Hi, we need a new product for rooftop solar installers: a pair of short branch leads that put three panel strings in parallel onto one run to the inverter, one lead for plus and one for minus. Each string comes down with one male and one female tail, and the inverter run has one of each too. Work on 13.3 A a string, so 40 A together, at 1000 V DC, in air from -40 to 85 °C behind the panels. String fuses and the isolator are elsewhere, and nobody unplugs it live. Plan on 200,000 pairs a year.

The ends must plug into the usual 4 mm latching solar connectors. From the housing face, the nose is 8.0 mm round and 22.5 long with flats 7.4 across, and has a 9.2 x 4.5 sealing step at its root. The other half has a 9.7 x 5 mouth, then an 8.1 bore 23 deep, with a 4.0 pin whose tip lies 13.2 in. Two side latches hook 7.2 past the face, behind bridges 7.0 long. Plugging in should take 50 N at most, and a plugged end or its cable must hold a 50 N pull. It should need a tool to release. IP65 plugged, finger-safe open, class II: 8 mm clearance and 14 mm creepage when plugged. Cable to EN 50618, connectors to IEC 62852.

Keep each lead under 420 mm tip to tip, with at least 80 mm of free cable on every leg so it can be routed round a rail. Connector ends no more than 21 mm across, and the pair under 270 g. We're a normal cable and connector firm: cable prep and assembly, moulding presses, a toolroom with milling and turning, and outside suppliers for stamping, springs, cold forming, casting, extrusion, plating and seals.

**Design reasoning**

**What 40 A behind a hot panel asks for**

A lead that collects three male tails needs three female ends, and its trunk must then end in a male, so that it plugs in where a single string would have. The other lead is the reverse. That makes eight ends a pair, four of each kind. "Male" means the housing with the nose; it holds the metal socket, and the female housing holds the pin.

The trunk carries 40 A and each branch 13.3 A. Two touching cables on a surface carry 57 A at 60 °C in 6 mm² and 44 A in 4 mm², with the copper at 120 °C. In 85 °C air that falls by √(35/60), to 43 A and 34 A. So 4 mm² fails the 40 A and 6 mm² passes. Going to 10 mm² adds 4 mm² x 1.1 m x 8.9 g/cm³ = 39 g of copper to a pair I estimate at 235 g, which breaks the 270 g limit. The branches are 6 mm² too: two healthy strings can push 2 x 13.3 x 1.25 = 33 A back into a faulty third, which leaves 4 mm² almost no margin. One cable, 6.1 mm outside, then suits one crimp and one gland everywhere.

**Four conductors in one lump**

Two 2-to-1 joints in a row would be simpler to mould. But a second junction adds 64 mm, and with every leg at its 80 mm minimum only about 10 mm is left for the link between them. A box with four cable glands adds four seals a lead that can leak. I choose one crimped splice, moulded over.

The splice sleeve is soft seamless copper tube, 8 mm square with a 0.7 wall. Its 6.6 mm inside has room for four loose 3.2 mm conductors, which are flattened to lie side by side. Crimped to 8 x 5.2 over 8 mm, it presses each conductor to 4.9 mm², 17% below its loose copper. The trunk enters one end and the branches the other, with the side branches outermost so that nothing crosses.

The trunk's jacket starts 8 mm from the centre. The branches fan out at 45°, and at 8 mm their jackets would lie only 0.5 mm apart (2 x (8 sin 22.5° - 3.05 cos 22.5°)), with hardly any plastic between. Theirs start at 16 mm. This is why the branch legs are 36 mm long and the trunk's 28.

One shot of plastic won't do. Eight pins must hold the sleeve in the mould, and each leaves a hole down to live copper. So a rigid inner mould in PBT-GF30 comes first, and a TPE junction fills the holes and covers everything. The inner mould grips 13 mm of each jacket. The junction runs 7 mm further, so the cable leaves through soft material. Neither shot fuses to the cross-linked jacket; they shrink onto it, and the jackets are cleaned and primed.

**The plug face**

The interface fixes most of the front. What I can choose is how it springs, seals and conducts.

The latch arms taper from 1.3 mm at the root to about 1.2 at the barb. They bend in 0.65 mm to pass the bridge: 1.5 x 1.3 x 0.65 / 7.2² = 2.4% strain as the barb's rear edge passes, against the 4% or so usual for PC snap arms that get few matings. Barb and bridge are both undercut 20°, so a pull draws them together. The barbs lie 0.7 mm below the window rims, out of easy reach of a fingertip, and the usual two-pronged key presses them in.

A bought silicone O-ring, 7.1 x 1.6, sits in a 7.4 mm groove. In the 9.7 mouth it has 1.15 mm of room, a 28% squeeze.

A slotted copper socket is the obvious contact, but soft copper relaxes when hot. I keep copper for carrying current and put the spring in a separate band of beryllium copper, 0.15 thick, with nine leaves. The pin presses each leaf about 0.14 mm, and each carries 40/9 = 4.4 A. Pin and socket are cold-headed copper, tinned, with seamless crimp barrels crimped to a 4.5 mm hexagon.

To hold a contact in its housing I could mould an internal catch, but the straight rear core couldn't be drawn past it. A stamped stainless clip does the job. Its spurs bite the pocket wall, and its tongues drop into a groove round the contact, at whatever angle the contact arrives.

Both housings are injection moulded in PC V0, which keeps its size in the damp. The mould parts through the latch plane and cores run along the axis, so the bores step down inward, the flats are drafted, and pockets thin the thick places.

**Holding the cable**

No pull may reach a crimp. The gland nut has an M14 x 1.5 thread and seats on the housing's flange, so the squeeze is set by geometry and not by the installer's wrist. Its inner cone closes the pinch ring's eight fingers by 0.35 mm each onto a silicone seal. A plain rubber bush squeezed endways would seal, but it has no stiff fingers to grip the jacket. The ring is PA6, moulded with slots open along the pull; the fingers strain about 1%. The seal is compression moulded and parted at its shoulder, to keep flash off the bore. The nut is PC, moulded on an unscrewing core.

**Building it**

1. Cut four cables, strip the splice ends, crimp the sleeve, then mould both shots.
2. Trim and strip the free ends by 7.5 mm, and thread on nut, ring and seal.
3. Press a band into each socket and roll the rim over it. Crimp the contacts.
4. Press the clips into the housings and fit O-rings to the males.
5. Push each housing over its contact until it clicks, tug the cable, and tighten the nut to its seat.
6. Test continuity and insulation, and bag in pairs.

At 200,000 pairs this means 1.6 million each of nuts, rings, seals and clips, which justifies multi-cavity moulds and progressive dies. Both leads are the same moulded fork until the contacts go on.

**Against the brief**

- **Current, 40 A at 85 °C:** met for the cable (43 A). Temperature rise in contacts and splice is to be tested.
- **Creepage 14, clearance 8:** met. It is 22 mm along the nose and about 20 through the gland thread and along the jackets in the junction. Voltage withstand is to be tested.
- **Length:** met, 375 mm from trunk to branch and 386 between two outer branches, under 420. Free cable is 91 to 96 mm, over the 80 asked.
- **Ends:** met, 18.8 mm across where 21 is allowed.
- **Mass:** about 235 g by estimate, to be weighed.
- **Fit to the standard connectors:** the sizes follow the interface, except in the female's bore. A key narrows its last 9 mm to 7.2 across at the floor and just under 7.4 at the top, so a nose that keeps its 7.4 flats to the tip would jam. The key must open past 7.4 at its floor; then all is to be gauged.
- **Finger-safe open:** to be checked with the standard test finger. Only its narrowed tip can enter the mouth, and the pin lies 13.2 mm in; the socket lies 3.3 mm behind a 4.3 mm hole.
- **Release only with a tool:** to be tested with fingers on first samples.
- **Plugging in, 50 N:** to be tested; O-ring friction is the unknown.
- **50 N pull:** to be tested. Each arm takes 25 N. If that landed on the barb's very tip, 1.3 mm off the middle of an arm 1.0 mm thick, the arm would see about 40 MPa of bending and 5 of tension. PC yields near 60 MPa cold but only near 40 at 85 °C, so the hot pull matters: a latch that gives way under load draws an arc. So the arm is 1.2 mm thick at the barb, which makes it 25 x 1.4 x 6 / (5 x 1.2²) + 25 / (5 x 1.2) = 33 MPa and plugging in a little stiffer. At 40 A the trunk's latch is warmer than the air, though cooler than its copper at 85 + 35 x (40/43)² = 115 °C, where PC yields at little over 30 MPa. At that heat 33 MPa leaves no margin, so the latch's own temperature must be worked out before release; if it comes near the copper's, the housings need a high-heat PC. The pull must also be tested in 85 °C air at full current. The grips of gland and junction need the same test.
- **IP65 plugged:** to be tested.
- **Cold, -40 °C:** not shown yet; latches, seals and junction need trying at it.
- **Standards:** the cable is bought to EN 50618; the connectors' IEC 62852 tests are still to be done.

I accept some weak spots. The pin's full diameter passes the leaf crowns by only 1.9 mm, and by 0.9 with 0.4 mm of latch play and 0.3 at each contact taken up. The interface fixes the pin's reach, so I can't lengthen that. The seal is squeezed to about half its thickness under the finger tips, though far less at their roots, and it suits only this cable. The clip's hold rests on how its burrs bite, which needs a pull test. Above about 90 °C air the 40 A must be derated. A damaged crimp or junction means a new lead.

design.py (build123d, millimetres) builds the pieces and their assembly, and ends with product, the parts list, where each made piece names the folder of its shop programs. Its other words: bodies: what moves as one, the first standing still; joins: how the copies of a body hold; joints: a tree, each at 0 in the pose drawn; flexible: thin and springy; stops: copies that meet at the end of a range; followers: pushed along until they touch; order: each copy with the way it comes from, and how far; show: about six seconds of the product at work; set: formed after fitting; limbs: a latch, tab or flap that bends as part of its piece; yearly: how many are made in a year; spec: the ratings, loads, sizes and flows of such a product; tools: tool points with their payload; harnesses: wires and cables with their ends, holds and runs, cut to length.

FILE: design.py
"""Solar 3-to-1 branch lead pair, 1000 V DC, 40 A."""
from collections import namedtuple
from math import acos, atan, degrees, pi, radians, sin, sqrt, tan

from build123d import *


# The pieces of an end share one frame: z runs from the back of the housing's flange
# to the mating face, x through the latches, y through the flats.
DRAFT, SLOT_DRAFT = 0.55, 2
TAPER = 2 * tan(radians(DRAFT))  # of a drafted diameter
LEAD_IN, ROOT_R, PLAY = 0.4, 0.3, 0.1

CABLE_D, CABLE_MM2, AMPS = 6.1, 6, 40
CORE_D = 2.75  # the copper of 84 strands of 0.3 as one solid; loose they are 3.2 across
CRIMPED_D = 2.5  # every crimp takes 17% off the copper's section
STRIP_L, JACKET_END = 7.5, -2
TRUNK_FREE, SIDE_FREE, MIDDLE_FREE = 94, 96, 91  # from the junction's mouth to the nut, alike on both leads
MOULD_GRIP, GLAND_GRIP = 3, 7  # the jacket is gripped so far inside mouth and nut

# Both housings
BODY_D, BODY_FLATS, FLANGE_T = 18.8, 12.3, 1.5
CONE_D, WAIST_D, WAIST_FROM, WAIST_TO, SLEEVE_D = 15, 10.5, 5.5, 9.5, 12
BELT_D, BELT_FROM, BELT_TO = 11.5, 6.3, 8.7
POCKET_W, POCKET_END, POCKET_R, WEB_T = 13.4, 11.5, 0.6, 1.6
THREAD_D, THREAD_PITCH, THREAD_L = 14, 1.5, 10
RECESS_D, RECESS_FLOOR, CHAMBER_MOUTH, CHAMBER_D, CHAMBER_FLOOR = 10.2, -6.5, 8.1, 7.9, -1

# Male housing: mates as "PV female"
MALE_L, NOSE_D, NOSE_TIP_D, NOSE_L, NOSE_FLATS, STEP_D, STEP_L = 13, 8.0, 7.9, 22.5, 7.4, 9.2, 4.5
NOSE_TIP = MALE_L + NOSE_L
LIP_D, FUNNEL_L = 4.3, 0.6
LIP_L, NOSE_BORE, NOSE_SEAT = 3.3, 5.8, 5.4  # the socket lies as far back as the standard pin reaches
ORING_ID, ORING_CORD, GROOVE_D, GROOVE_W = 7.1, 1.6, 7.4, 2.2  # squeezed 28% in the mouth
ORING_Z = MALE_L + 2.4
ARM_X, ARM_T, ARM_ROOT_T, ARM_ROOT_R, ARM_W, ARM_L, ARM_PINCH = 6.7, 1.2, 1.3, 0.5, 5, 11, 6.3
ARM_TIP, ARM_TIP_W = 0.5, 3.6
BARB_AT, BARB_H, BARB_LAND = 7.2, 0.8, 0.7
HOOK = tan(radians(20))  # barb and bridge are undercut, so that a pull draws them together

# Female housing: mates as "PV male"
FEMALE_L, MOUTH_D, MOUTH_L, BORE_D, BORE_ENTRY, BORE_L = 36.5, 9.7, 5, 8.1, 8.4, 23
KEY_FLATS, KEY_L = 7.2, 9  # the bore takes only a flatted nose, and stops a turned one before the contacts meet
BRIDGE_L, WINDOW_L, WINDOW_X, WINDOW_BEVEL = 7, 4.8, 5.5, 1.2
CHANNEL_X, CHANNEL_T, CHANNEL_W, FLARE, FLARE_L, CHEEK_Y = 5.8, 2.25, 5.3, 25, 0.9, 5.2
SLOT_X, SLOT_W, SLOT_FROM, SLOT_TO = 6.3, 1.8, 13, 22.5

# Gland nut, for a 13 mm spanner; it is tightened until it seats on the flange
NUT_L, NUT_D, NUT_SMALL_D, NUT_R = 24.7, 17.8, 16.6, 1.2
NUT_BACK = -NUT_L
HEX_AF, HEX_L, NUT_HOLE = 13, 4.5, 6.8
NUT_MOUTH_R = 0.8  # the cable bends over this edge
FLUTES, FLUTE_R, FLUTE_DEPTH, FLUTE_L = 12, 1.1, 0.6, 14
NUT_RELIEF, NUT_THREAD_L, NUT_BORE, NUT_CONE_FROM, NUT_CONE_TO = 1, 11.5, 12.2, -17.2, -22

# Pinch ring and seal, as moulded, so drawn into what they press. The seated nut closes each finger 0.35;
# the rubber is squeezed 13% at the fingers' roots, 30% on average under them, and 20% at its shoulder
RING_D, RING_T, RING_BORE, SPIGOT_D, SPIGOT_L = 12, 1.2, 8.7, 10, 1.1
FINGERS, FINGER_GAP, FINGER_T, FINGER_END = 8, 1.0, 1.25, -20.5
FINGER_BORE, FINGER_TIP, FINGER_BEVEL = 8.0, 0.6, 1.15
SEAL_D, SEAL_SMALL_D, SEAL_BORE, SHOULDER_T = 8.7, 8.3, 5.6, 3

# Contacts, cold-headed: a seamless crimp barrel, and a groove all round for the clip's tongues
CONTACT_D, BARREL_BORE, BARREL_FROM, BARREL_TO = 5.3, 3.5, -1.5, 6
CRIMP_FROM, CRIMP_TO, CRIMP_RAMP = -0.2, 4.8, 0.6
CRIMP_AF = sqrt(pi * (CONTACT_D**2 - BARREL_BORE**2 + CRIMPED_D**2) / sqrt(12))  # the hexagon that barrel and strands fill
CATCH_D, CATCH_FROM, CATCH_TO = 4.5, 8.4, 11
PIN_D, PIN_STOP, STOP_R, PIN_TIP, POINT_R = 4.0, 12.2, 0.2, 23.3, 0.8  # the point lies over 13 behind the mouth
SOCKET_BORE, SOCKET_DEPTH, RIM_BORE, RIM_L = 4.6, 8.7, 4.15, 0.6
BELL_MOUTH = [(BARREL_BORE + 2 * LEAD_IN, BARREL_FROM), (BARREL_BORE, BARREL_FROM + LEAD_IN)]
CATCH = [(CONTACT_D, CATCH_FROM), (CATCH_D, CATCH_FROM), (CATCH_D, CATCH_TO), (CONTACT_D, CATCH_TO)]
SOCKET_TIP = NOSE_TIP - LIP_L
SOCKET_FLOOR = SOCKET_TIP - SOCKET_DEPTH

BAND_T, BAND_RING_L, BAND_LAND, BAND_TIGHT = 0.15, 1.7, 1.1, 0.04
LEAVES, LEAF_W, LEAF_L, LEAF_KNEE, LEAF_CROWN, LEAF_BORE, LEAF_R = 9, 1.0, 6.3, 0.5, 3.7, 3.7, 3
BAND_R = (SOCKET_BORE + BAND_TIGHT - BAND_LAND / sin(pi / LEAVES)) / 2 - BAND_T
BAND_FLAT = BAND_LAND / 2 / tan(pi / LEAVES) + BAND_R + BAND_T
LEAF_FROM = SOCKET_FLOOR + BAND_RING_L
LEAF_PATH = [Vector(outside - BAND_T / 2, LEAF_FROM + z) for outside, z in (
    (BAND_FLAT, 0), (BAND_FLAT, LEAF_KNEE), (LEAF_BORE / 2 + BAND_T, LEAF_CROWN), (sqrt(SOCKET_BORE**2 - LEAF_W**2) / 2, LEAF_L))]

# Contact clip, alike on its four sides: the spurs are drawn into the housing, the tongues lie free in the contact's groove
CLIP_W, CLIP_FROM, CLIP_TO, CLIP_T, CLIP_R, CLIP_TIGHT = 6, 2.2, 10.7, 0.2, 0.8, 0.06
LANCE_W, LANCE_GAP, TONGUE_L, SPUR_L = 2.4, 0.3, 4, 1.4  # the tongues are long, to spring; the spurs are short, to bite
TONGUE_BENT, TONGUE_ANGLE, SPUR_BENT, SPUR_ANGLE = 3.6, 7, 1, 20  # tongues catch 0.3 deep; the spurs' burr faces the housing

# Junction: origin where the four legs meet, trunk along +x
LEG_ROOT_D, LEG_END_D, LEG_END_R, TRUNK_L, BRANCH_L, FORK = 13.5, 10.5, 0.6, 28, 36, 45
LEG_TAPER_L, LEG_KNEE_R, LEG_SLIM = 16, 30, 0.3  # a leg slims a little as far as its knee, and tapers from there
LEGS = [(0, TRUNK_L), (180 - FORK, BRANCH_L), (180, BRANCH_L), (180 + FORK, BRANCH_L)]
MOUTHS = [Rot(Z=angle) * Pos(X=length) for angle, length in LEGS]
FORK_WEB_L, FORK_WEB_T, FORK_WEB_R, CROWN = 24.5, 6, 2.5, 0.05
INNER_ROOT_D, INNER_END_D, INNER_SHORT, BURIED_L = 10.8, 9, 7, 20
PIP_D, PIP_AT, PIP_TOP, PIP_DRAFT = 1.6, 12, 6.2, 10
SPLICE_W, SPLICE_H, SPLICE_R, SPLICE_FROM, SPLICE_L = 8, 5.2, 2, -1.5, 8  # as crimped
SHARE_W = 1.6  # the four conductors are pressed oval side by side
SHARE_H = SHARE_W + pi / 4 * (CRIMPED_D**2 - SHARE_W**2) / SHARE_W
ROUND_FROM = TRUNK_L - BURIED_L
STEADY_D, STEADY_PITCH = 1.5, 5
SPLICE = Plane.YZ.offset(SPLICE_FROM).location

JUNCTIONS = [(1, 51, 69), (103.5, 14, 70)]
End = namedtuple("End", "kind flange heading dip roll cable_via")
LYING = BODY_D / 2
ENDS = [
    End("Female", (76, 176, LYING), 58, 0, 230, [(32.5, 115, 8)]),
    End("Male", (-121.5, -43.5, LYING), -135, 0, 35, [(-67.5, 11, 8)]),
    End("Male", (-67.5, -83.5, LYING), -116, 0, -35, [(-21.5, 0.5, 7.5)]),
    End("Male", (5.5, -99.5, LYING), -106, 0, -10, [(20.5, -2.5, 5.5), (18, -42, 4.5)]),
    End("Male", (132.5, 156, 11.5), 86, 8, 95, [(124, 83, 13)]),
    End("Female", (-21, -77.5, LYING), -145, 0, -32, [(50, -18, 9), (12, -54, 10)]),
    End("Female", (35.5, -120.5, LYING), -124, 0, 63, [(75.5, -57, 7.5)]),
    End("Female", (110.5, -137, LYING), -104, 0, 168, [(123.5, -40, 7.5), (122.5, -83, 8.5)]),
]


def turned(points, mode=Mode.ADD):
    """Revolves an outline about z in the part being built; a point is (diameter, z) or (diameter, z, corner radius)."""
    outline = Face(Wire.make_polygon([(d / 2, z) for d, z, *_ in points]))
    for d, z, radius in (p for p in points if len(p) == 3):
        outline = outline.fillet_2d(radius, outline.vertices().sort_by_distance((d / 2, z))[:1])
    revolve(Plane.XZ * outline, Axis.Z, mode=mode)


def coring(width, z0, z1, draft):
    """A pocket in each flat of a housing, down to the web between them."""
    with BuildPart() as pockets:
        with BuildSketch(Plane.XZ.offset(WEB_T / 2)):
            with Locations((0, (z0 + z1) / 2)):
                RectangleRounded(width, z1 - z0, POCKET_R)
        extrude(amount=BODY_FLATS / 2, taper=-draft)
        fillet(pockets.faces().sort_by(Axis.Y)[-1].edges(), ROOT_R)
        mirror(about=Plane.XZ)
    return pockets.part


def housing_body(length, notch, top_y):
    """What both housings share: flatted body, flange, cored waist with its raised belt, and gland thread."""
    side = [(BODY_D, FLANGE_T / 2), *notch, (BODY_D, length)]
    with BuildPart() as body:
        with BuildSketch(Plane.XZ):
            Polygon(*side, *[(-x, z) for x, z in reversed(side)], align=None)
        extrude(amount=BODY_FLATS / 2, both=True, taper=DRAFT)
        with Locations((0, top_y, WAIST_TO)):
            Box(2 * BODY_D, BODY_D, length, align=(Align.CENTER, Align.MIN, Align.MIN), mode=Mode.SUBTRACT)
        with BuildSketch(Plane.XZ):
            Rectangle(2 * BODY_D, FLANGE_T, align=(Align.CENTER, Align.MIN))
        extrude(amount=BODY_D, both=True, taper=DRAFT)
        turned([(0, -1), (NUT_D - 1, -1), (BODY_D, FLANGE_T - LEAD_IN), (BODY_D, length - LEAD_IN),
                (BODY_D - 4 * LEAD_IN, length + LEAD_IN), (0, length + LEAD_IN)], Mode.INTERSECT)
        add(coring(POCKET_W, FLANGE_T + PLAY, POCKET_END - PLAY, DRAFT), mode=Mode.SUBTRACT)
        turned([(0, -THREAD_L), (THREAD_D - THREAD_PITCH, -THREAD_L), (THREAD_D, THREAD_PITCH / 2 - THREAD_L),
                (THREAD_D, FLANGE_T / 2), (CONE_D, FLANGE_T - 2 * PLAY), (WAIST_D, WAIST_FROM), (WAIST_D, BELT_FROM - PLAY),
                (BELT_D, BELT_FROM), (BELT_D, BELT_TO), (WAIST_D, BELT_TO + PLAY), (WAIST_D, WAIST_TO), (SLEEVE_D, POCKET_END), (0, POCKET_END)])
    return body.part


def rear_bore():
    """Seal recess, and a chamber that funnels into the clip's pocket. The pocket is longer than the clip, so that its spurs have plastic behind them."""
    with BuildPart() as bore:
        turned([(0, -THREAD_L), (RECESS_D + PLAY, -THREAD_L), (RECESS_D, RECESS_FLOOR, ROOT_R), (CHAMBER_MOUTH, RECESS_FLOOR),
                (CHAMBER_D, CHAMBER_FLOOR), (0, CHAMBER_FLOOR + CHAMBER_D / 2)])
        with BuildSketch(Plane.XY.offset(CLIP_TO)):
            RectangleRounded(CLIP_W - CLIP_TIGHT, CLIP_W - CLIP_TIGHT, CLIP_R + CLIP_T)
        extrude(amount=CHAMBER_FLOOR - CLIP_TO, taper=-DRAFT)
    return bore.part


def latch_arm():
    """Thicker and rounded at the root, with a hooked barb and a tip that narrows to find its channel."""
    barb, end, outer = MALE_L + BARB_AT, MALE_L + ARM_L, ARM_X + ARM_T
    inner, foot = outer - ARM_ROOT_T, ARM_ROOT_R + PLAY / 2
    with BuildPart() as arm:
        with BuildSketch(Plane.XZ) as side:
            Polygon((inner, MALE_L), (inner - foot, MALE_L), (inner - foot, MALE_L - ARM_T), (outer + foot, MALE_L - ARM_T),
                    (outer + foot, MALE_L), (outer, MALE_L), (outer, barb + HOOK * BARB_H), (outer + BARB_H, barb),
                    (outer + BARB_H, barb + BARB_LAND), (outer - PLAY, end), (outer - PLAY - ARM_TIP, end),
                    (ARM_X, barb + BARB_LAND), align=None)
            fillet([side.vertices().sort_by_distance((x, MALE_L))[0] for x in (inner, outer)], ARM_ROOT_R)
        extrude(amount=ARM_W / 2, both=True, taper=DRAFT)
        with BuildSketch(Plane.YZ):
            Polygon((ARM_W / 2, barb + BARB_LAND + PLAY), (ARM_W, end + 1), (ARM_TIP_W / 2, end + PLAY), align=None)
            mirror(about=Plane.YZ)
        extrude(amount=BODY_D, mode=Mode.SUBTRACT)
    return arm.part


def make_male_housing():
    step_end = MALE_L + STEP_L
    groove_from, groove_to = ORING_Z - GROOVE_W / 2, ORING_Z + GROOVE_W / 2
    flat_top, arm = (NOSE_FLATS - TAPER * NOSE_D) / 2, latch_arm()
    with BuildPart() as housing:
        # nose with its O-ring groove and two flats
        turned([(0, POCKET_END), (STEP_D, POCKET_END), (STEP_D, groove_from), (GROOVE_D, groove_from, ROOT_R),
                (GROOVE_D, groove_to, ROOT_R), (STEP_D, groove_to), (STEP_D, step_end - LEAD_IN), (NOSE_D, step_end),
                (NOSE_TIP_D, NOSE_TIP, LEAD_IN), (0, NOSE_TIP)])
        with BuildSketch(Plane.XY.offset(step_end)):
            with PolarLocations(0, 2):
                Polygon((NOSE_FLATS / 2, 0), (flat_top, -NOSE_D), (BODY_D, 0), (flat_top, NOSE_D), align=None)
        extrude(amount=NOSE_L, taper=-DRAFT, mode=Mode.SUBTRACT)
        add(housing_body(MALE_L, [], BODY_FLATS / 2))
        with PolarLocations(0, 2):
            add(arm)
        add(rear_bore(), mode=Mode.SUBTRACT)
        # the socket's bore, ending at the lip that stops the socket, guides the pin and keeps fingers out
        turned([(0, CLIP_TO), (NOSE_BORE, CLIP_TO), (NOSE_SEAT, SOCKET_TIP), (LIP_D - PLAY, SOCKET_TIP),
                (LIP_D, NOSE_TIP - FUNNEL_L), (LIP_D + 2 * LEAD_IN, NOSE_TIP), (0, NOSE_TIP)], Mode.SUBTRACT)
    return housing.part


def make_female_housing():
    bridge, floor, mouth = FEMALE_L - BRIDGE_L, FEMALE_L - BORE_L, FEMALE_L - MOUTH_L
    window, guide, catch = bridge - WINDOW_L, PIN_D + 2 * PLAY, CHANNEL_X + CHANNEL_T + PLAY
    notch = [(BODY_D, window - 2 * WINDOW_BEVEL), (BODY_D / 2 + WINDOW_BEVEL, window - 2 * WINDOW_BEVEL),
             (BODY_D / 2 - WINDOW_BEVEL, window), (WINDOW_X, window), (WINDOW_X, bridge), (catch, bridge),
             (BODY_D, bridge + HOOK * (BODY_D - catch))]
    key_d, key_top = BORE_D + TAPER * KEY_L, floor + KEY_L
    with BuildPart() as keyed_bore:
        turned([(0, floor), (BORE_D, floor, ROOT_R), (key_d, key_top), (0, key_top)])
        with BuildSketch(Plane.XY.offset(floor)):
            Rectangle(KEY_FLATS, BODY_D)
        extrude(amount=BORE_L, taper=-DRAFT, mode=Mode.INTERSECT)
    with BuildPart() as housing:
        add(housing_body(FEMALE_L, notch, CHEEK_Y))
        # the sleeve stands out of one flat as a ridge
        with BuildSketch(Plane.XY.offset(POCKET_END)):
            Circle(SLEEVE_D / 2)
            Rectangle(MOUTH_D, BODY_D, mode=Mode.INTERSECT)
        extrude(amount=FEMALE_L - POCKET_END - PLAY)
        slots = coring(SLOT_W, SLOT_FROM, SLOT_TO, SLOT_DRAFT)
        with GridLocations(2 * SLOT_X, 0, 2, 1):
            add(slots, mode=Mode.SUBTRACT)
        # latch channels with flared mouths
        with BuildSketch(Plane.XY.offset(bridge - PLAY)):
            with GridLocations(2 * CHANNEL_X + CHANNEL_T, 0, 2, 1):
                RectangleRounded(CHANNEL_T, CHANNEL_W, ROOT_R / 2)
        extrude(amount=BRIDGE_L + 1, taper=-DRAFT, mode=Mode.SUBTRACT)
        with BuildSketch(Plane.XY.offset(FEMALE_L - FLARE_L)):
            with GridLocations(2 * CHANNEL_X + CHANNEL_T, 0, 2, 1):
                RectangleRounded(CHANNEL_T - LEAD_IN, CHANNEL_W, ROOT_R / 2)
        extrude(amount=2 * FLARE_L, taper=-FLARE, mode=Mode.SUBTRACT)
        add(rear_bore(), mode=Mode.SUBTRACT)
        # the pin's seat and guide, the keyed bore, and the mouth; key and mouth have lead-ins
        turned([(0, CLIP_TO), (NOSE_BORE, CLIP_TO), (NOSE_SEAT, PIN_STOP), (guide + PLAY, PIN_STOP), (guide, floor), (0, floor)], Mode.SUBTRACT)
        add(keyed_bore.part, mode=Mode.SUBTRACT)
        turned([(0, key_top - key_d / 2), (key_d, key_top), (BORE_ENTRY, mouth), (MOUTH_D - PLAY / 2, mouth, ROOT_R),
                (MOUTH_D + PLAY / 2, FEMALE_L - 3 * LEAD_IN), (MOUTH_D + 2 * LEAD_IN, FEMALE_L), (0, FEMALE_L + 1)], Mode.SUBTRACT)
    return housing.part


def make_gland_nut():
    step, thread_end = NUT_BACK + HEX_L, -NUT_THREAD_L
    lean = degrees(atan((NUT_D - NUT_SMALL_D) / 2 / (NUT_L - HEX_L)))
    with BuildPart() as flute:
        Cylinder(FLUTE_R, 2 * FLUTE_L)
        fillet(flute.edges().filter_by(GeomType.CIRCLE), FLUTE_R - PLAY)
    with BuildPart() as nut:
        turned([(0, step), (NUT_SMALL_D, step, NUT_R), (NUT_D, 0), (0, 0)])
        with Locations((0, 0, step)):
            with PolarLocations(NUT_SMALL_D / 2 + FLUTE_R - FLUTE_DEPTH, FLUTES, 180 / FLUTES):
                add(flute.part, rotation=(0, lean, 0), mode=Mode.SUBTRACT)
        with BuildSketch(Plane.XY.offset(step + LEAD_IN)) as hexagon:
            RegularPolygon(HEX_AF / 2, 6, major_radius=False)
            fillet(hexagon.vertices(), NUT_R)
        extrude(amount=-HEX_L - LEAD_IN, taper=DRAFT)
        chamfer(nut.faces().sort_by(Axis.Z)[0].edges(), LEAD_IN)
        turned([(0, 0), (THREAD_D + LEAD_IN, 0), (THREAD_D + 2 * PLAY, PLAY - NUT_RELIEF), (THREAD_D, -NUT_RELIEF),
                (THREAD_D, thread_end), (NUT_BORE + PLAY, thread_end - THREAD_PITCH / 2),
                (NUT_BORE, NUT_CONE_FROM), (NUT_HOLE, NUT_CONE_TO), (NUT_HOLE + LEAD_IN, NUT_BACK), (0, NUT_BACK)], Mode.SUBTRACT)
        fillet(nut.faces().sort_by(Axis.Z)[0].inner_wires()[0].edges(), NUT_MOUTH_R)
    return nut.part


def make_pinch_ring():
    front, root = SPIGOT_L - THREAD_L, -THREAD_L - RING_T
    with BuildPart() as ring:
        turned([(RING_BORE + PLAY, front), (SPIGOT_D, front), (SPIGOT_D + PLAY, -THREAD_L), (RING_D, -THREAD_L), (RING_D - PLAY, root),
                (RING_BORE + 2 * FINGER_T, root, ROOT_R), (FINGER_BORE + 2 * FINGER_T, FINGER_END + FINGER_BEVEL),
                (FINGER_BORE + 2 * FINGER_TIP, FINGER_END), (FINGER_BORE, FINGER_END), (RING_BORE, root)])
        with BuildSketch(Plane.XY.offset(root)):
            with PolarLocations((RING_BORE + FINGER_T) / 2, FINGERS):
                Rectangle(3 * FINGER_T, FINGER_GAP)
        extrude(amount=FINGER_END - root, taper=-DRAFT, mode=Mode.SUBTRACT)
    return ring.part


def make_gland_seal():
    shoulder = RECESS_FLOOR - SHOULDER_T
    with BuildPart() as seal:
        turned([(SEAL_BORE + PLAY, RECESS_FLOOR), (RECESS_D, RECESS_FLOOR), (RECESS_D - PLAY, shoulder), (SEAL_D, shoulder),
                (SEAL_SMALL_D, FINGER_END), (SEAL_BORE, FINGER_END)])
    return seal.part


def crimped(d):
    """The outline of a bore or conductor of that diameter, through a contact's crimp."""
    return [(d, CRIMP_FROM - CRIMP_RAMP), (CRIMPED_D, CRIMP_FROM), (CRIMPED_D, CRIMP_TO), (d, CRIMP_TO + CRIMP_RAMP)]


def contact(front):
    """A contact with that front outline, and its barrel as crimped to a hexagon."""
    waist = CRIMP_AF - PLAY
    with BuildPart() as body:
        turned([(0, BARREL_FROM), (CONTACT_D, BARREL_FROM), (CONTACT_D, CRIMP_FROM - CRIMP_RAMP), (waist, CRIMP_FROM),
                (waist, CRIMP_TO), (CONTACT_D, CRIMP_TO + CRIMP_RAMP), *CATCH, *front])
        with BuildSketch(Plane.XY.offset(BARREL_FROM)):
            RegularPolygon(CRIMP_AF / 2, 6, major_radius=False)
        extrude(amount=BARREL_TO - BARREL_FROM)
        turned([(0, BARREL_FROM), *BELL_MOUTH, *crimped(BARREL_BORE), (BARREL_BORE, BARREL_TO), (0, BARREL_TO)], Mode.SUBTRACT)
    return body.part


def make_pin_contact():
    return contact([(CONTACT_D, PIN_STOP, STOP_R), (PIN_D, PIN_STOP), (PIN_D, PIN_TIP, POINT_R), (0, PIN_TIP)])


def make_socket_contact():
    """Its rim is rolled in over the contact band."""
    rim = SOCKET_TIP - RIM_L
    return contact([(CONTACT_D, rim), (RIM_BORE + CONTACT_D - SOCKET_BORE, SOCKET_TIP), (RIM_BORE, SOCKET_TIP),
                    (SOCKET_BORE, rim), (SOCKET_BORE, SOCKET_FLOOR), (0, SOCKET_FLOOR)])


def make_contact_band():
    with BuildPart() as leaf:
        with BuildSketch(Plane.XZ):
            with BuildLine():
                FilletPolyline(*LEAF_PATH, radius=LEAF_R + BAND_T / 2)
            trace(line_width=BAND_T)
        extrude(amount=LEAF_W / 2, both=True)
    with BuildPart() as band:
        # the ring has a land for each leaf; its corner on +y is left open
        with BuildSketch(Plane.XY.offset(SOCKET_FLOOR)) as ring:
            RegularPolygon(BAND_FLAT, LEAVES, major_radius=False, rotation=90)
            fillet(ring.vertices(), BAND_R + BAND_T)
            offset(amount=-BAND_T, mode=Mode.SUBTRACT)
            Rectangle((2 * BAND_R + BAND_T) * sin(pi / LEAVES), SOCKET_BORE, align=(Align.CENTER, Align.MIN), mode=Mode.SUBTRACT)
        extrude(amount=BAND_RING_L)
        with PolarLocations(0, LEAVES, -90):
            add(leaf.part)
    return band.part


def make_contact_clip():
    """A square spring sleeve with its seam on +y. Each side has a tongue that catches the contact and a spur that bites the housing."""
    mid = (CLIP_W - CLIP_T) / 2
    heel, knee = Vector(mid, CLIP_FROM + SPUR_BENT), Vector(mid, CLIP_TO - TONGUE_BENT)
    spur = heel + Vector(0, -SPUR_BENT).rotate(Axis.Z, SPUR_ANGLE)
    tongue = knee + Vector(0, TONGUE_BENT).rotate(Axis.Z, TONGUE_ANGLE)
    with BuildPart() as lance:
        with BuildSketch(Plane.XZ):
            with BuildLine():
                FilletPolyline(spur, heel, knee, tongue, radius=CLIP_R + CLIP_T / 2)
            trace(line_width=CLIP_T)
        extrude(amount=LANCE_W / 2, both=True)
    with BuildPart() as sleeve:
        with BuildSketch(Plane.XY.offset(CLIP_FROM)):
            RectangleRounded(CLIP_W, CLIP_W, CLIP_R + CLIP_T)
            offset(amount=-CLIP_T, mode=Mode.SUBTRACT)
        extrude(amount=CLIP_TO - CLIP_FROM)
        for z, length in ((CLIP_FROM, SPUR_L), (CLIP_TO, TONGUE_L)):
            with Locations((0, 0, z)), PolarLocations(mid, 4):
                Box(2 * CLIP_T, LANCE_W + 2 * LANCE_GAP, 2 * length, mode=Mode.SUBTRACT)
        with PolarLocations(0, 4):
            add(lance.part)
        Box(LANCE_GAP, CLIP_W, 2 * CLIP_TO, align=(Align.CENTER, Align.MIN, Align.MIN), mode=Mode.SUBTRACT)
    return sleeve.part


def make_o_ring():
    """As stretched into its groove."""
    with BuildPart() as ring:
        Torus((GROOVE_D + ORING_CORD) / 2, ORING_CORD / 2)
    return ring.part


# A cable's stripped ends are drawn solid, as crimped; all that has a jacket is in the harness.
def make_end_conductor():
    with BuildPart() as core:
        turned([(0, JACKET_END), (CORE_D, JACKET_END), *crimped(CORE_D), (CORE_D, JACKET_END + STRIP_L), (0, JACKET_END + STRIP_L)])
    return core.part


def conductor(leg, y):
    """Pressed oval at y in the splice sleeve, and round along its leg as far as the jacket."""
    angle, length = leg
    round_l = length - BURIED_L - ROUND_FROM
    with BuildPart() as core:
        with BuildSketch(Plane(SPLICE)) as flat:
            with Locations((y, 0)):
                SlotOverall(SHARE_H, SHARE_W, rotation=90)
        extrude(amount=SPLICE_L)
        with BuildSketch(Plane(Rot(Z=angle) * Plane.YZ.offset(ROUND_FROM).location)) as free:
            Circle(CORE_D / 2)
        if round_l:
            extrude(amount=round_l)
        loft([Pos(X=0 if angle else SPLICE_L) * flat.sketch, free.sketch])
    return core.part


def make_trunk_conductor():
    return conductor(LEGS[0], SHARE_W / 2)


def make_side_conductor():
    return conductor(LEGS[1], 1.5 * SHARE_W)


def make_middle_conductor():
    return conductor(LEGS[2], -SHARE_W / 2)


def splice_outside():
    with BuildPart() as outside:
        with BuildSketch():
            RectangleRounded(SPLICE_W, SPLICE_H, SPLICE_R)
        extrude(amount=SPLICE_L)
    return outside.part


def make_splice_sleeve():
    """Seamless square tube, as crimped flat on the four conductors."""
    with BuildPart() as sleeve:
        add(splice_outside())
        with BuildSketch():
            with GridLocations(SHARE_W, 0, len(LEGS), 1):
                SlotOverall(SHARE_H, SHARE_W, rotation=90)
        extrude(amount=SPLICE_L, mode=Mode.SUBTRACT)
    return sleeve.part


def cable_rooms(beyond=0):
    """The room that the four jackets take in a junction, and so far beyond its mouths."""
    with BuildPart() as rooms:
        with BuildSketch(*[Plane(mouth * Rot(Y=90)).offset(-BURIED_L) for mouth in MOUTHS]):
            Circle(CABLE_D / 2)
        extrude(amount=BURIED_L + beyond)
    return rooms.part


def splice_room():
    with BuildPart() as room:
        add(SPLICE * splice_outside())
        add([make_trunk_conductor(), make_middle_conductor(), make_side_conductor(), Rot(X=180) * make_side_conductor()])
    return room.part


def fork(root_d, end_d, short=0):
    """Four tapered legs that meet in a ball."""
    with BuildPart() as legs:
        Sphere(root_d / 2 + CROWN)
        for angle, length in LEGS:
            with BuildPart(mode=Mode.PRIVATE) as leg:
                turned([(0, 0), (root_d, 0), (root_d - LEG_SLIM, length - LEG_TAPER_L, LEG_KNEE_R),
                        (end_d, length - short, LEG_END_R), (0, length - short)])
            add(Rot(Z=angle) * Plane.YZ.location * leg.part)
    return legs.part


def inner_outside():
    """Eight steady pins hold the sleeve in the first mould; the second shot keys into their holes.
    Eight pips keep the first shot off the walls of the second mould."""
    with BuildPart() as steadies:
        with BuildSketch():
            with Locations((SPLICE_FROM + SPLICE_L / 2, 0)), GridLocations(STEADY_PITCH, STEADY_PITCH, 2, 2):
                Circle(STEADY_D / 2)
        extrude(amount=INNER_ROOT_D, both=True, taper=-DRAFT)
        add(SPLICE * splice_outside(), mode=Mode.SUBTRACT)
    with BuildPart() as outside:
        with BuildSketch():
            with Locations(*[Rot(Z=angle) * Pos(X=PIP_AT) for angle, _ in LEGS]):
                Circle(PIP_D / 2 + PIP_TOP * tan(radians(PIP_DRAFT)))
        extrude(amount=PIP_TOP, both=True, taper=PIP_DRAFT)
        add(fork(INNER_ROOT_D, INNER_END_D, INNER_SHORT))
        add(steadies.part, mode=Mode.SUBTRACT)
    return outside.part


def junction_outside():
    with BuildPart() as outside:
        with BuildSketch():
            Polygon((0, 0), *[Vector(FORK_WEB_L, 0).rotate(Axis.Z, angle) for angle, _ in LEGS[1:]], align=None)
        extrude(amount=FORK_WEB_T / 2, both=True)
        fillet(outside.edges().filter_by(Plane.XY), FORK_WEB_R)
        add(fork(LEG_ROOT_D, LEG_END_D))
    return outside.part


def make_inner_mould():
    """The first shot: it insulates the splice and shrinks onto the four jackets."""
    with BuildPart() as inner:
        add(inner_outside())
        add(cable_rooms(), mode=Mode.SUBTRACT)
        add(splice_room(), mode=Mode.SUBTRACT)
    return inner.part


def make_junction():
    with BuildPart() as junction:
        add(junction_outside())
        add(cable_rooms(), mode=Mode.SUBTRACT)
        add(inner_outside(), mode=Mode.SUBTRACT)
    return junction.part


def copies(piece, places, seat=Location()):
    return [place * seat * piece for place in places]


junctions = [Pos(x, y, LEG_ROOT_D / 2 + CROWN) * Rot(Z=heading) for x, y, heading in JUNCTIONS]
mouths = [junction * mouth for junction in junctions for mouth in MOUTHS]
ends = [Pos(e.flange) * Rot(Z=e.heading) * Rot(Y=e.dip) * Plane.YZ.location * Rot(Z=e.roll) for e in ENDS]
males = [end for end, e in zip(ends, ENDS) if e.kind == "Male"]
females = [end for end, e in zip(ends, ENDS) if e.kind == "Female"]

if __name__ == "__main__":
    assembly = Compound(children=[
        *copies(make_junction(), junctions),  # Junction
        *copies(make_inner_mould(), junctions),  # Inner mould
        *copies(make_splice_sleeve(), junctions, SPLICE),  # Splice sleeve
        *copies(make_trunk_conductor(), junctions),  # Trunk conductor
        *copies(make_middle_conductor(), junctions),  # Middle conductor
        *copies(make_side_conductor(), [j * Rot(X=turn) for j in junctions for turn in (0, 180)]),  # Side conductor
        *copies(make_end_conductor(), ends),  # End conductor
        *copies(make_gland_nut(), ends),  # Gland nut
        *copies(make_pinch_ring(), ends),  # Pinch ring
        *copies(make_gland_seal(), ends),  # Gland seal
        *copies(make_contact_clip(), ends),  # Contact clip
        *copies(make_male_housing(), males),  # Male housing
        *copies(make_socket_contact(), males),  # Socket contact
        *copies(make_contact_band(), males),  # Contact band
        *copies(make_o_ring(), males, Pos(Z=ORING_Z)),  # O-ring
        *copies(make_female_housing(), females),  # Female housing
        *copies(make_pin_contact(), females),  # Pin contact
    ])


def point(place, z=0):
    return list((place * Pos(Z=z)).position)


def end_copies(n):
    """The copies of end n, by their roles."""
    kind = ENDS[n - 1].kind
    k = [e.kind for e in ENDS[:n]].count(kind)
    metal = "Socket" if kind == "Male" else "Pin"
    names = dict(core=f"End conductor-{n}", nut=f"Gland nut-{n}", ring=f"Pinch ring-{n}", seal=f"Gland seal-{n}",
                 contact=f"{metal} contact-{k}", housing=f"{kind} housing-{k}", clip=f"Contact clip-{n}")
    return names | ({"oring": f"O-ring-{k}", "band": f"Contact band-{k}"} if kind == "Male" else {})


def spliced_cores(lead):
    return [f"Trunk conductor-{lead}", f"Side conductor-{2 * lead - 1}", f"Middle conductor-{lead}", f"Side conductor-{2 * lead}"]


TRUNK_ENDS = {1: "female trunk end", 5: "male trunk end"}
LEADS = {"negative lead": "PV-", "positive lead": "PV+"}
NUT_OFF = -360 * THREAD_L / THREAD_PITCH
bodies, joins, joints, stops, limbs, order, mates = {}, [], [], [], [], [], []

# The splices and their two shots. A limp lead is one body with its three branch ends
for n, name in enumerate(LEADS, 1):
    sleeve, inner, outer = f"Splice sleeve-{n}", f"Inner mould-{n}", f"Junction-{n}"
    bodies[name] = [outer, inner, sleeve, *spliced_cores(n)]
    order.append({"put": [sleeve], "from": [0, 0, 1], "travel": SPLICE_W})
    for core in spliced_cores(n):
        joins += [[sleeve, core, "crimp"], [inner, core, "overmould"]]
        order.append({"put": [core], "in_place": "threaded"})  # a stripped cable end, pushed into the open sleeve
    joins += [[inner, sleeve, "overmould"], [outer, inner, "overmould"]]
    order += [{"put": [shot], "from": [0, 0, -1], "travel": LEG_ROOT_D} for shot in (inner, outer)]  # moulded in place

# The eight ends
for n in range(len(ENDS), 0, -1):
    end, body, c = ends[n - 1], TRUNK_ENDS.get(n, list(LEADS)[(n - 1) // len(LEGS)]), end_copies(n)
    front, back = list(Plane(end).z_dir), list(-Plane(end).z_dir)
    bodies.setdefault(body, []).extend(name for role, name in c.items() if role != "nut")
    bodies[f"nut {n}"] = [c["nut"]]
    joins += [[c["contact"], c["core"], "crimp"], [c["clip"], c["housing"], "press"], [c["contact"], c["clip"], "snap"]]
    joints.append({"name": f"nut {n}", "type": "screw", "on": body, "moves": f"nut {n}", "at": point(end), "axis": front,
                   "pitch": THREAD_PITCH, "range": [NUT_OFF, 0], "comes_out": True, "holds_by": [c["nut"], c["ring"]]})
    stops.append({"joint": f"nut {n}", "at": 0, "between": [c["nut"], c["housing"]]})
    fitted = [{"put": [c["housing"]]}, {"put": [c["clip"]], "from": back, "travel": 25}]
    terminal = c["contact"]
    if "band" in c:
        joins.append([c["band"], c["contact"], "press"])
        order.append({"group": f"socket {n}", "steps": [{"put": [c["contact"]]}, {"put": [c["band"]], "from": front, "travel": 12}]})
        terminal = f"@socket {n}"
        fitted.append({"put": [c["oring"]], "from": front, "travel": 25})
        mates.append([c["housing"], "PV female", point(end, MALE_L), front])
        for side, arm in ((1, "a"), (-1, "b")):
            x0, x1 = sorted((side * CHANNEL_X, side * BODY_D / 2))
            limbs.append({"name": f"latch {n}{arm}", "of": c["housing"], "box": [[x0, -ARM_W, MALE_L + PLAY], [x1, ARM_W, NOSE_TIP]],
                          "at": point(end * Pos(X=side * (ARM_X + ARM_T / 2)), MALE_L), "axis": list(-side * Plane(end).y_dir),
                          "range": [0, ARM_PINCH]})
    else:
        mates.append([c["housing"], "PV male", point(end, FEMALE_L), front])
    # The nut waits further back on the cable, and is screwed on after the housing has clicked home
    order += [{"put": [c["core"]], "in_place": "threaded"},  # the free end of a cable that is already there is stripped
              *[{"put": [name], "from": front, "travel": 35} for name in (c["nut"], c["ring"], c["seal"], terminal)],
              {"group": f"housing {n}", "steps": fitted},
              {"put": [f"@housing {n}"], "from": front, "travel": 45, "aside": {c["nut"]: list(Vector(back) * THREAD_L)}}]

# The wiring: four cables a lead on one net, the trunk (0) and three branches (1 to 3). Each runs from the one
# splice sleeve (S) through a mouth of the junction (M) and a gland (G) to the crimp barrel of its connector (X)
CABLE = f"solar cable H1Z2Z2-K 1x{CABLE_MM2} XLPE 1500 V DC"
FREE_LENGTHS = [TRUNK_FREE, SIDE_FREE, MIDDLE_FREE, SIDE_FREE]
BRANCH_AMPS = round(AMPS / 3, 1)


def harness(lead, name, net):
    """Spliced first, then moulded over; contacts and housings go on after the glands are threaded."""
    tips, holds, runs, cables = {}, {}, [], []
    for k, (core, free) in enumerate(zip(spliced_cores(lead), FREE_LENGTHS)):
        n = len(LEGS) * (lead - 1) + k + 1
        end, mouth, c = ends[n - 1], mouths[n - 1] * Rot(Y=90), end_copies(n)
        front, outward = Plane(end).z_dir, list(Plane(mouth).z_dir)
        tips[f"S{k}"] = {"on": core, "drawn": f"Splice sleeve-{lead}", "by": "splice", "at": point(mouth, -BURIED_L), "along": outward,
                         "fitted_in_place": True}
        tips[f"X{k}"] = {"on": c["core"], "drawn": c["contact"], "by": "MC4", "at": point(end, JACKET_END), "out": list(-front),
                         "amps": AMPS, "mm2": CABLE_MM2, "fitted_in_place": True, "after": f"@socket {n}" if "band" in c else c["contact"]}
        holds[f"M{k}"] = {"by": f"Junction-{lead}", "at": point(mouth, -MOULD_GRIP), "along": outward, "after": f"Junction-{lead}"}
        holds[f"G{k}"] = {"by": c["seal"], "at": point(end, NUT_BACK + GLAND_GRIP), "along": list(front), "after": f"@housing {n}"}
        runs.append([f"S{k}", BURIED_L - MOULD_GRIP, f"M{k}", MOULD_GRIP + free + GLAND_GRIP, *ENDS[n - 1].cable_via,
                     f"G{k}", JACKET_END - NUT_BACK - GLAND_GRIP, f"X{k}"])
        cables.append({"kind": CABLE, "d": CABLE_D, "from": f"S{k}", "to": f"X{k}", "cores": [[net, "1", "1", "black", BRANCH_AMPS if k else AMPS]]})
    return {"name": name.capitalize(), "after": spliced_cores(lead)[-1], "ends": tips, "holds": holds, "runs": runs, "cables": cables}


harnesses = [harness(lead, name, net) for lead, (name, net) in enumerate(LEADS.items(), 1)]

SWING_Z, SWINGS, LIFT, LIFT_LEAN = NUT_BACK - 42, ([-60, 80], [-50, 72]), 40, 22
TIP_UP, TIP_LEAN, UNPLUG = 22, 25, 28
pivots = [Vector(point(ends[n - 1], SWING_Z)) for n in TRUNK_ENDS]
downs = [-Plane(mouths[n - 1] * Rot(Y=-LIFT_LEAN)).z_dir for n in TRUNK_ENDS]
level = (pivots[1].Z - pivots[0].Z) / downs[0].Z
across = pivots[1] - pivots[0] - level * downs[0]
line, mated = across.normalized(), MALE_L + FEMALE_L - 2 * SWING_Z - across.length
mating = Plane((0, 0, 0), x_dir=Vector(0, 0, 1).cross(line), z_dir=line).location * Rot(Z=ENDS[0].roll)
tip_axis = (Vector(0, 0, tan(radians(TIP_LEAN))) - line).normalized()
aims = [Plane(mating), Plane(Location((0, 0, 0), tip_axis, -TIP_UP) * mating * Rot(Y=180))]
tipped, drawn_aside = {"positive lead.turn": TIP_UP}, {"positive lead.slide": mated + UNPLUG}
facing = {"female trunk end.slide": level, "male trunk end.slide": 0}
joints.append({"name": "positive lead", "type": "turn-slide", "on": "negative lead", "moves": "positive lead", "at": list(pivots[1]),
               "axis": list(line), "about": list(tip_axis), "range": {"slide": [0, mated + UNPLUG], "turn": [0, TIP_UP]},
               "loose": True, "after": tipped})
for (n, name), lead, pivot, down, aimed, span in zip(TRUNK_ENDS.items(), LEADS, pivots, downs, aims, SWINGS):
    lying = Plane(ends[n - 1])
    pairs = [(lying.x_dir, aimed.x_dir), (lying.y_dir, aimed.y_dir), (lying.z_dir, aimed.z_dir)]
    about = sum((a.cross(b) for a, b in pairs), Vector()).normalized()
    swing = degrees(acos((sum(a.dot(b) for a, b in pairs) - 1) / 2))
    joints.append({"name": name, "type": "turn-slide", "on": lead, "moves": name, "at": list(pivot), "axis": list(down), "about": list(about),
                   "range": {"slide": [-LIFT, 0], "turn": span}, "loose": True, "after": tipped | drawn_aside})
    facing[f"{name}.turn"] = swing

CONDUCTOR = {"bought": f"stripped end of the {CABLE}", "material": "copper", "finish": "tin"}
THREAD = {"d": THREAD_D, "pitch": THREAD_PITCH}
HOUSING_THREAD = THREAD | {"male": True, "from": [0, 0, -THREAD_L], "to": [0, 0, 0]}
NUT_THREAD = THREAD | {"male": False, "from": [0, 0, -NUT_RELIEF], "to": [0, 0, -NUT_THREAD_L]}
PULL = list(Plane(males[-1]).z_dir)

product = {
    "name": "Solar 3-to-1 branch lead pair",
    "yearly": 200000,
    "pieces": {
        "Male housing": {"folder": "male_housing", "material": "PC V0", "finish": "black plastic", "threads": [HOUSING_THREAD]},
        "Female housing": {"folder": "female_housing", "material": "PC V0", "finish": "black plastic", "threads": [HOUSING_THREAD]},
        "Gland nut": {"folder": "gland_nut", "material": "PC V0", "finish": "black plastic", "threads": [NUT_THREAD]},
        "Pinch ring": {"folder": "pinch_ring", "material": "PA6 V0", "finish": "black plastic", "flexible": True},
        "Gland seal": {"folder": "gland_seal", "material": "silicone", "finish": "#e8642c rubber"},
        "Pin contact": {"folder": "pin_contact", "material": "copper ETP", "finish": "tin", "set": True},
        "Socket contact": {"folder": "socket_contact", "material": "copper ETP", "finish": "tin", "set": True},
        "Contact band": {"folder": "contact_band", "material": "beryllium copper", "finish": "tin", "flexible": True},  # mill-hardened strip
        "Contact clip": {"folder": "contact_clip", "material": "stainless spring steel 301", "finish": "stainless steel", "flexible": True},
        "Splice sleeve": {"folder": "splice_sleeve", "material": "copper ETP", "finish": "tin", "set": True},
        "Inner mould": {"folder": "inner_mould", "material": "PBT-GF30 V0", "finish": "black plastic"},
        "Junction": {"folder": "junction", "material": "TPE", "finish": "black plastic"},  # a flame-retardant TPV for 125 C
        "O-ring": {"bought": f"ORING {ORING_ID}x{ORING_CORD}", "material": "silicone", "finish": "#d2362c rubber"},
        "End conductor": CONDUCTOR, "Trunk conductor": CONDUCTOR, "Middle conductor": CONDUCTOR, "Side conductor": CONDUCTOR,
    },
    "bodies": bodies, "joins": joins, "joints": joints, "stops": stops, "limbs": limbs, "harnesses": harnesses, "order": order,
    "followers": [{"joint": f"latch 5{arm}", "between": ["Male housing-4", "Female housing-1"], "toward": -1} for arm in "ab"],
    "show": [{"move": {"nut 8": 0.6 * NUT_OFF, "latch 4a": ARM_PINCH, "latch 4b": ARM_PINCH}, "seconds": 0.8},
             {"move": {"nut 8": 0, "latch 4a": 0, "latch 4b": 0}, "seconds": 0.8},
             {"move": tipped | {"male trunk end.slide": -LIFT}, "seconds": 0.6},
             {"move": drawn_aside, "seconds": 1},
             {"move": facing, "seconds": 1.2}, {"move": {"positive lead.slide": mated}, "seconds": 1.6}],
    # ka is the strings' short-circuit current, carried and never broken; bil_kv is that of class II in overvoltage category II, mated
    "spec": {"mates": mates, "volts": 1000, "amps": AMPS, "hz": 0, "ka": 0.05, "bil_kv": 8, "watts_lost": 4, "cooling": "AN",
             "ip": "IP65", "grams": 235, "use": "outdoor", "celsius": [-40, 110],  # about 90 g of the mass is cable
             # The barbs lie below the rims of their windows; the usual two-pronged key presses both in together
             "swap": {"pull": [-v for v in PULL], "grip": "Male housing-4", "release": "latch 5a", "live": False, "tools": True},
             "loads": [{"on": "Male housing-4", "newtons": 50, "way": PULL, "at": point(males[-1], MALE_L)}]},
}
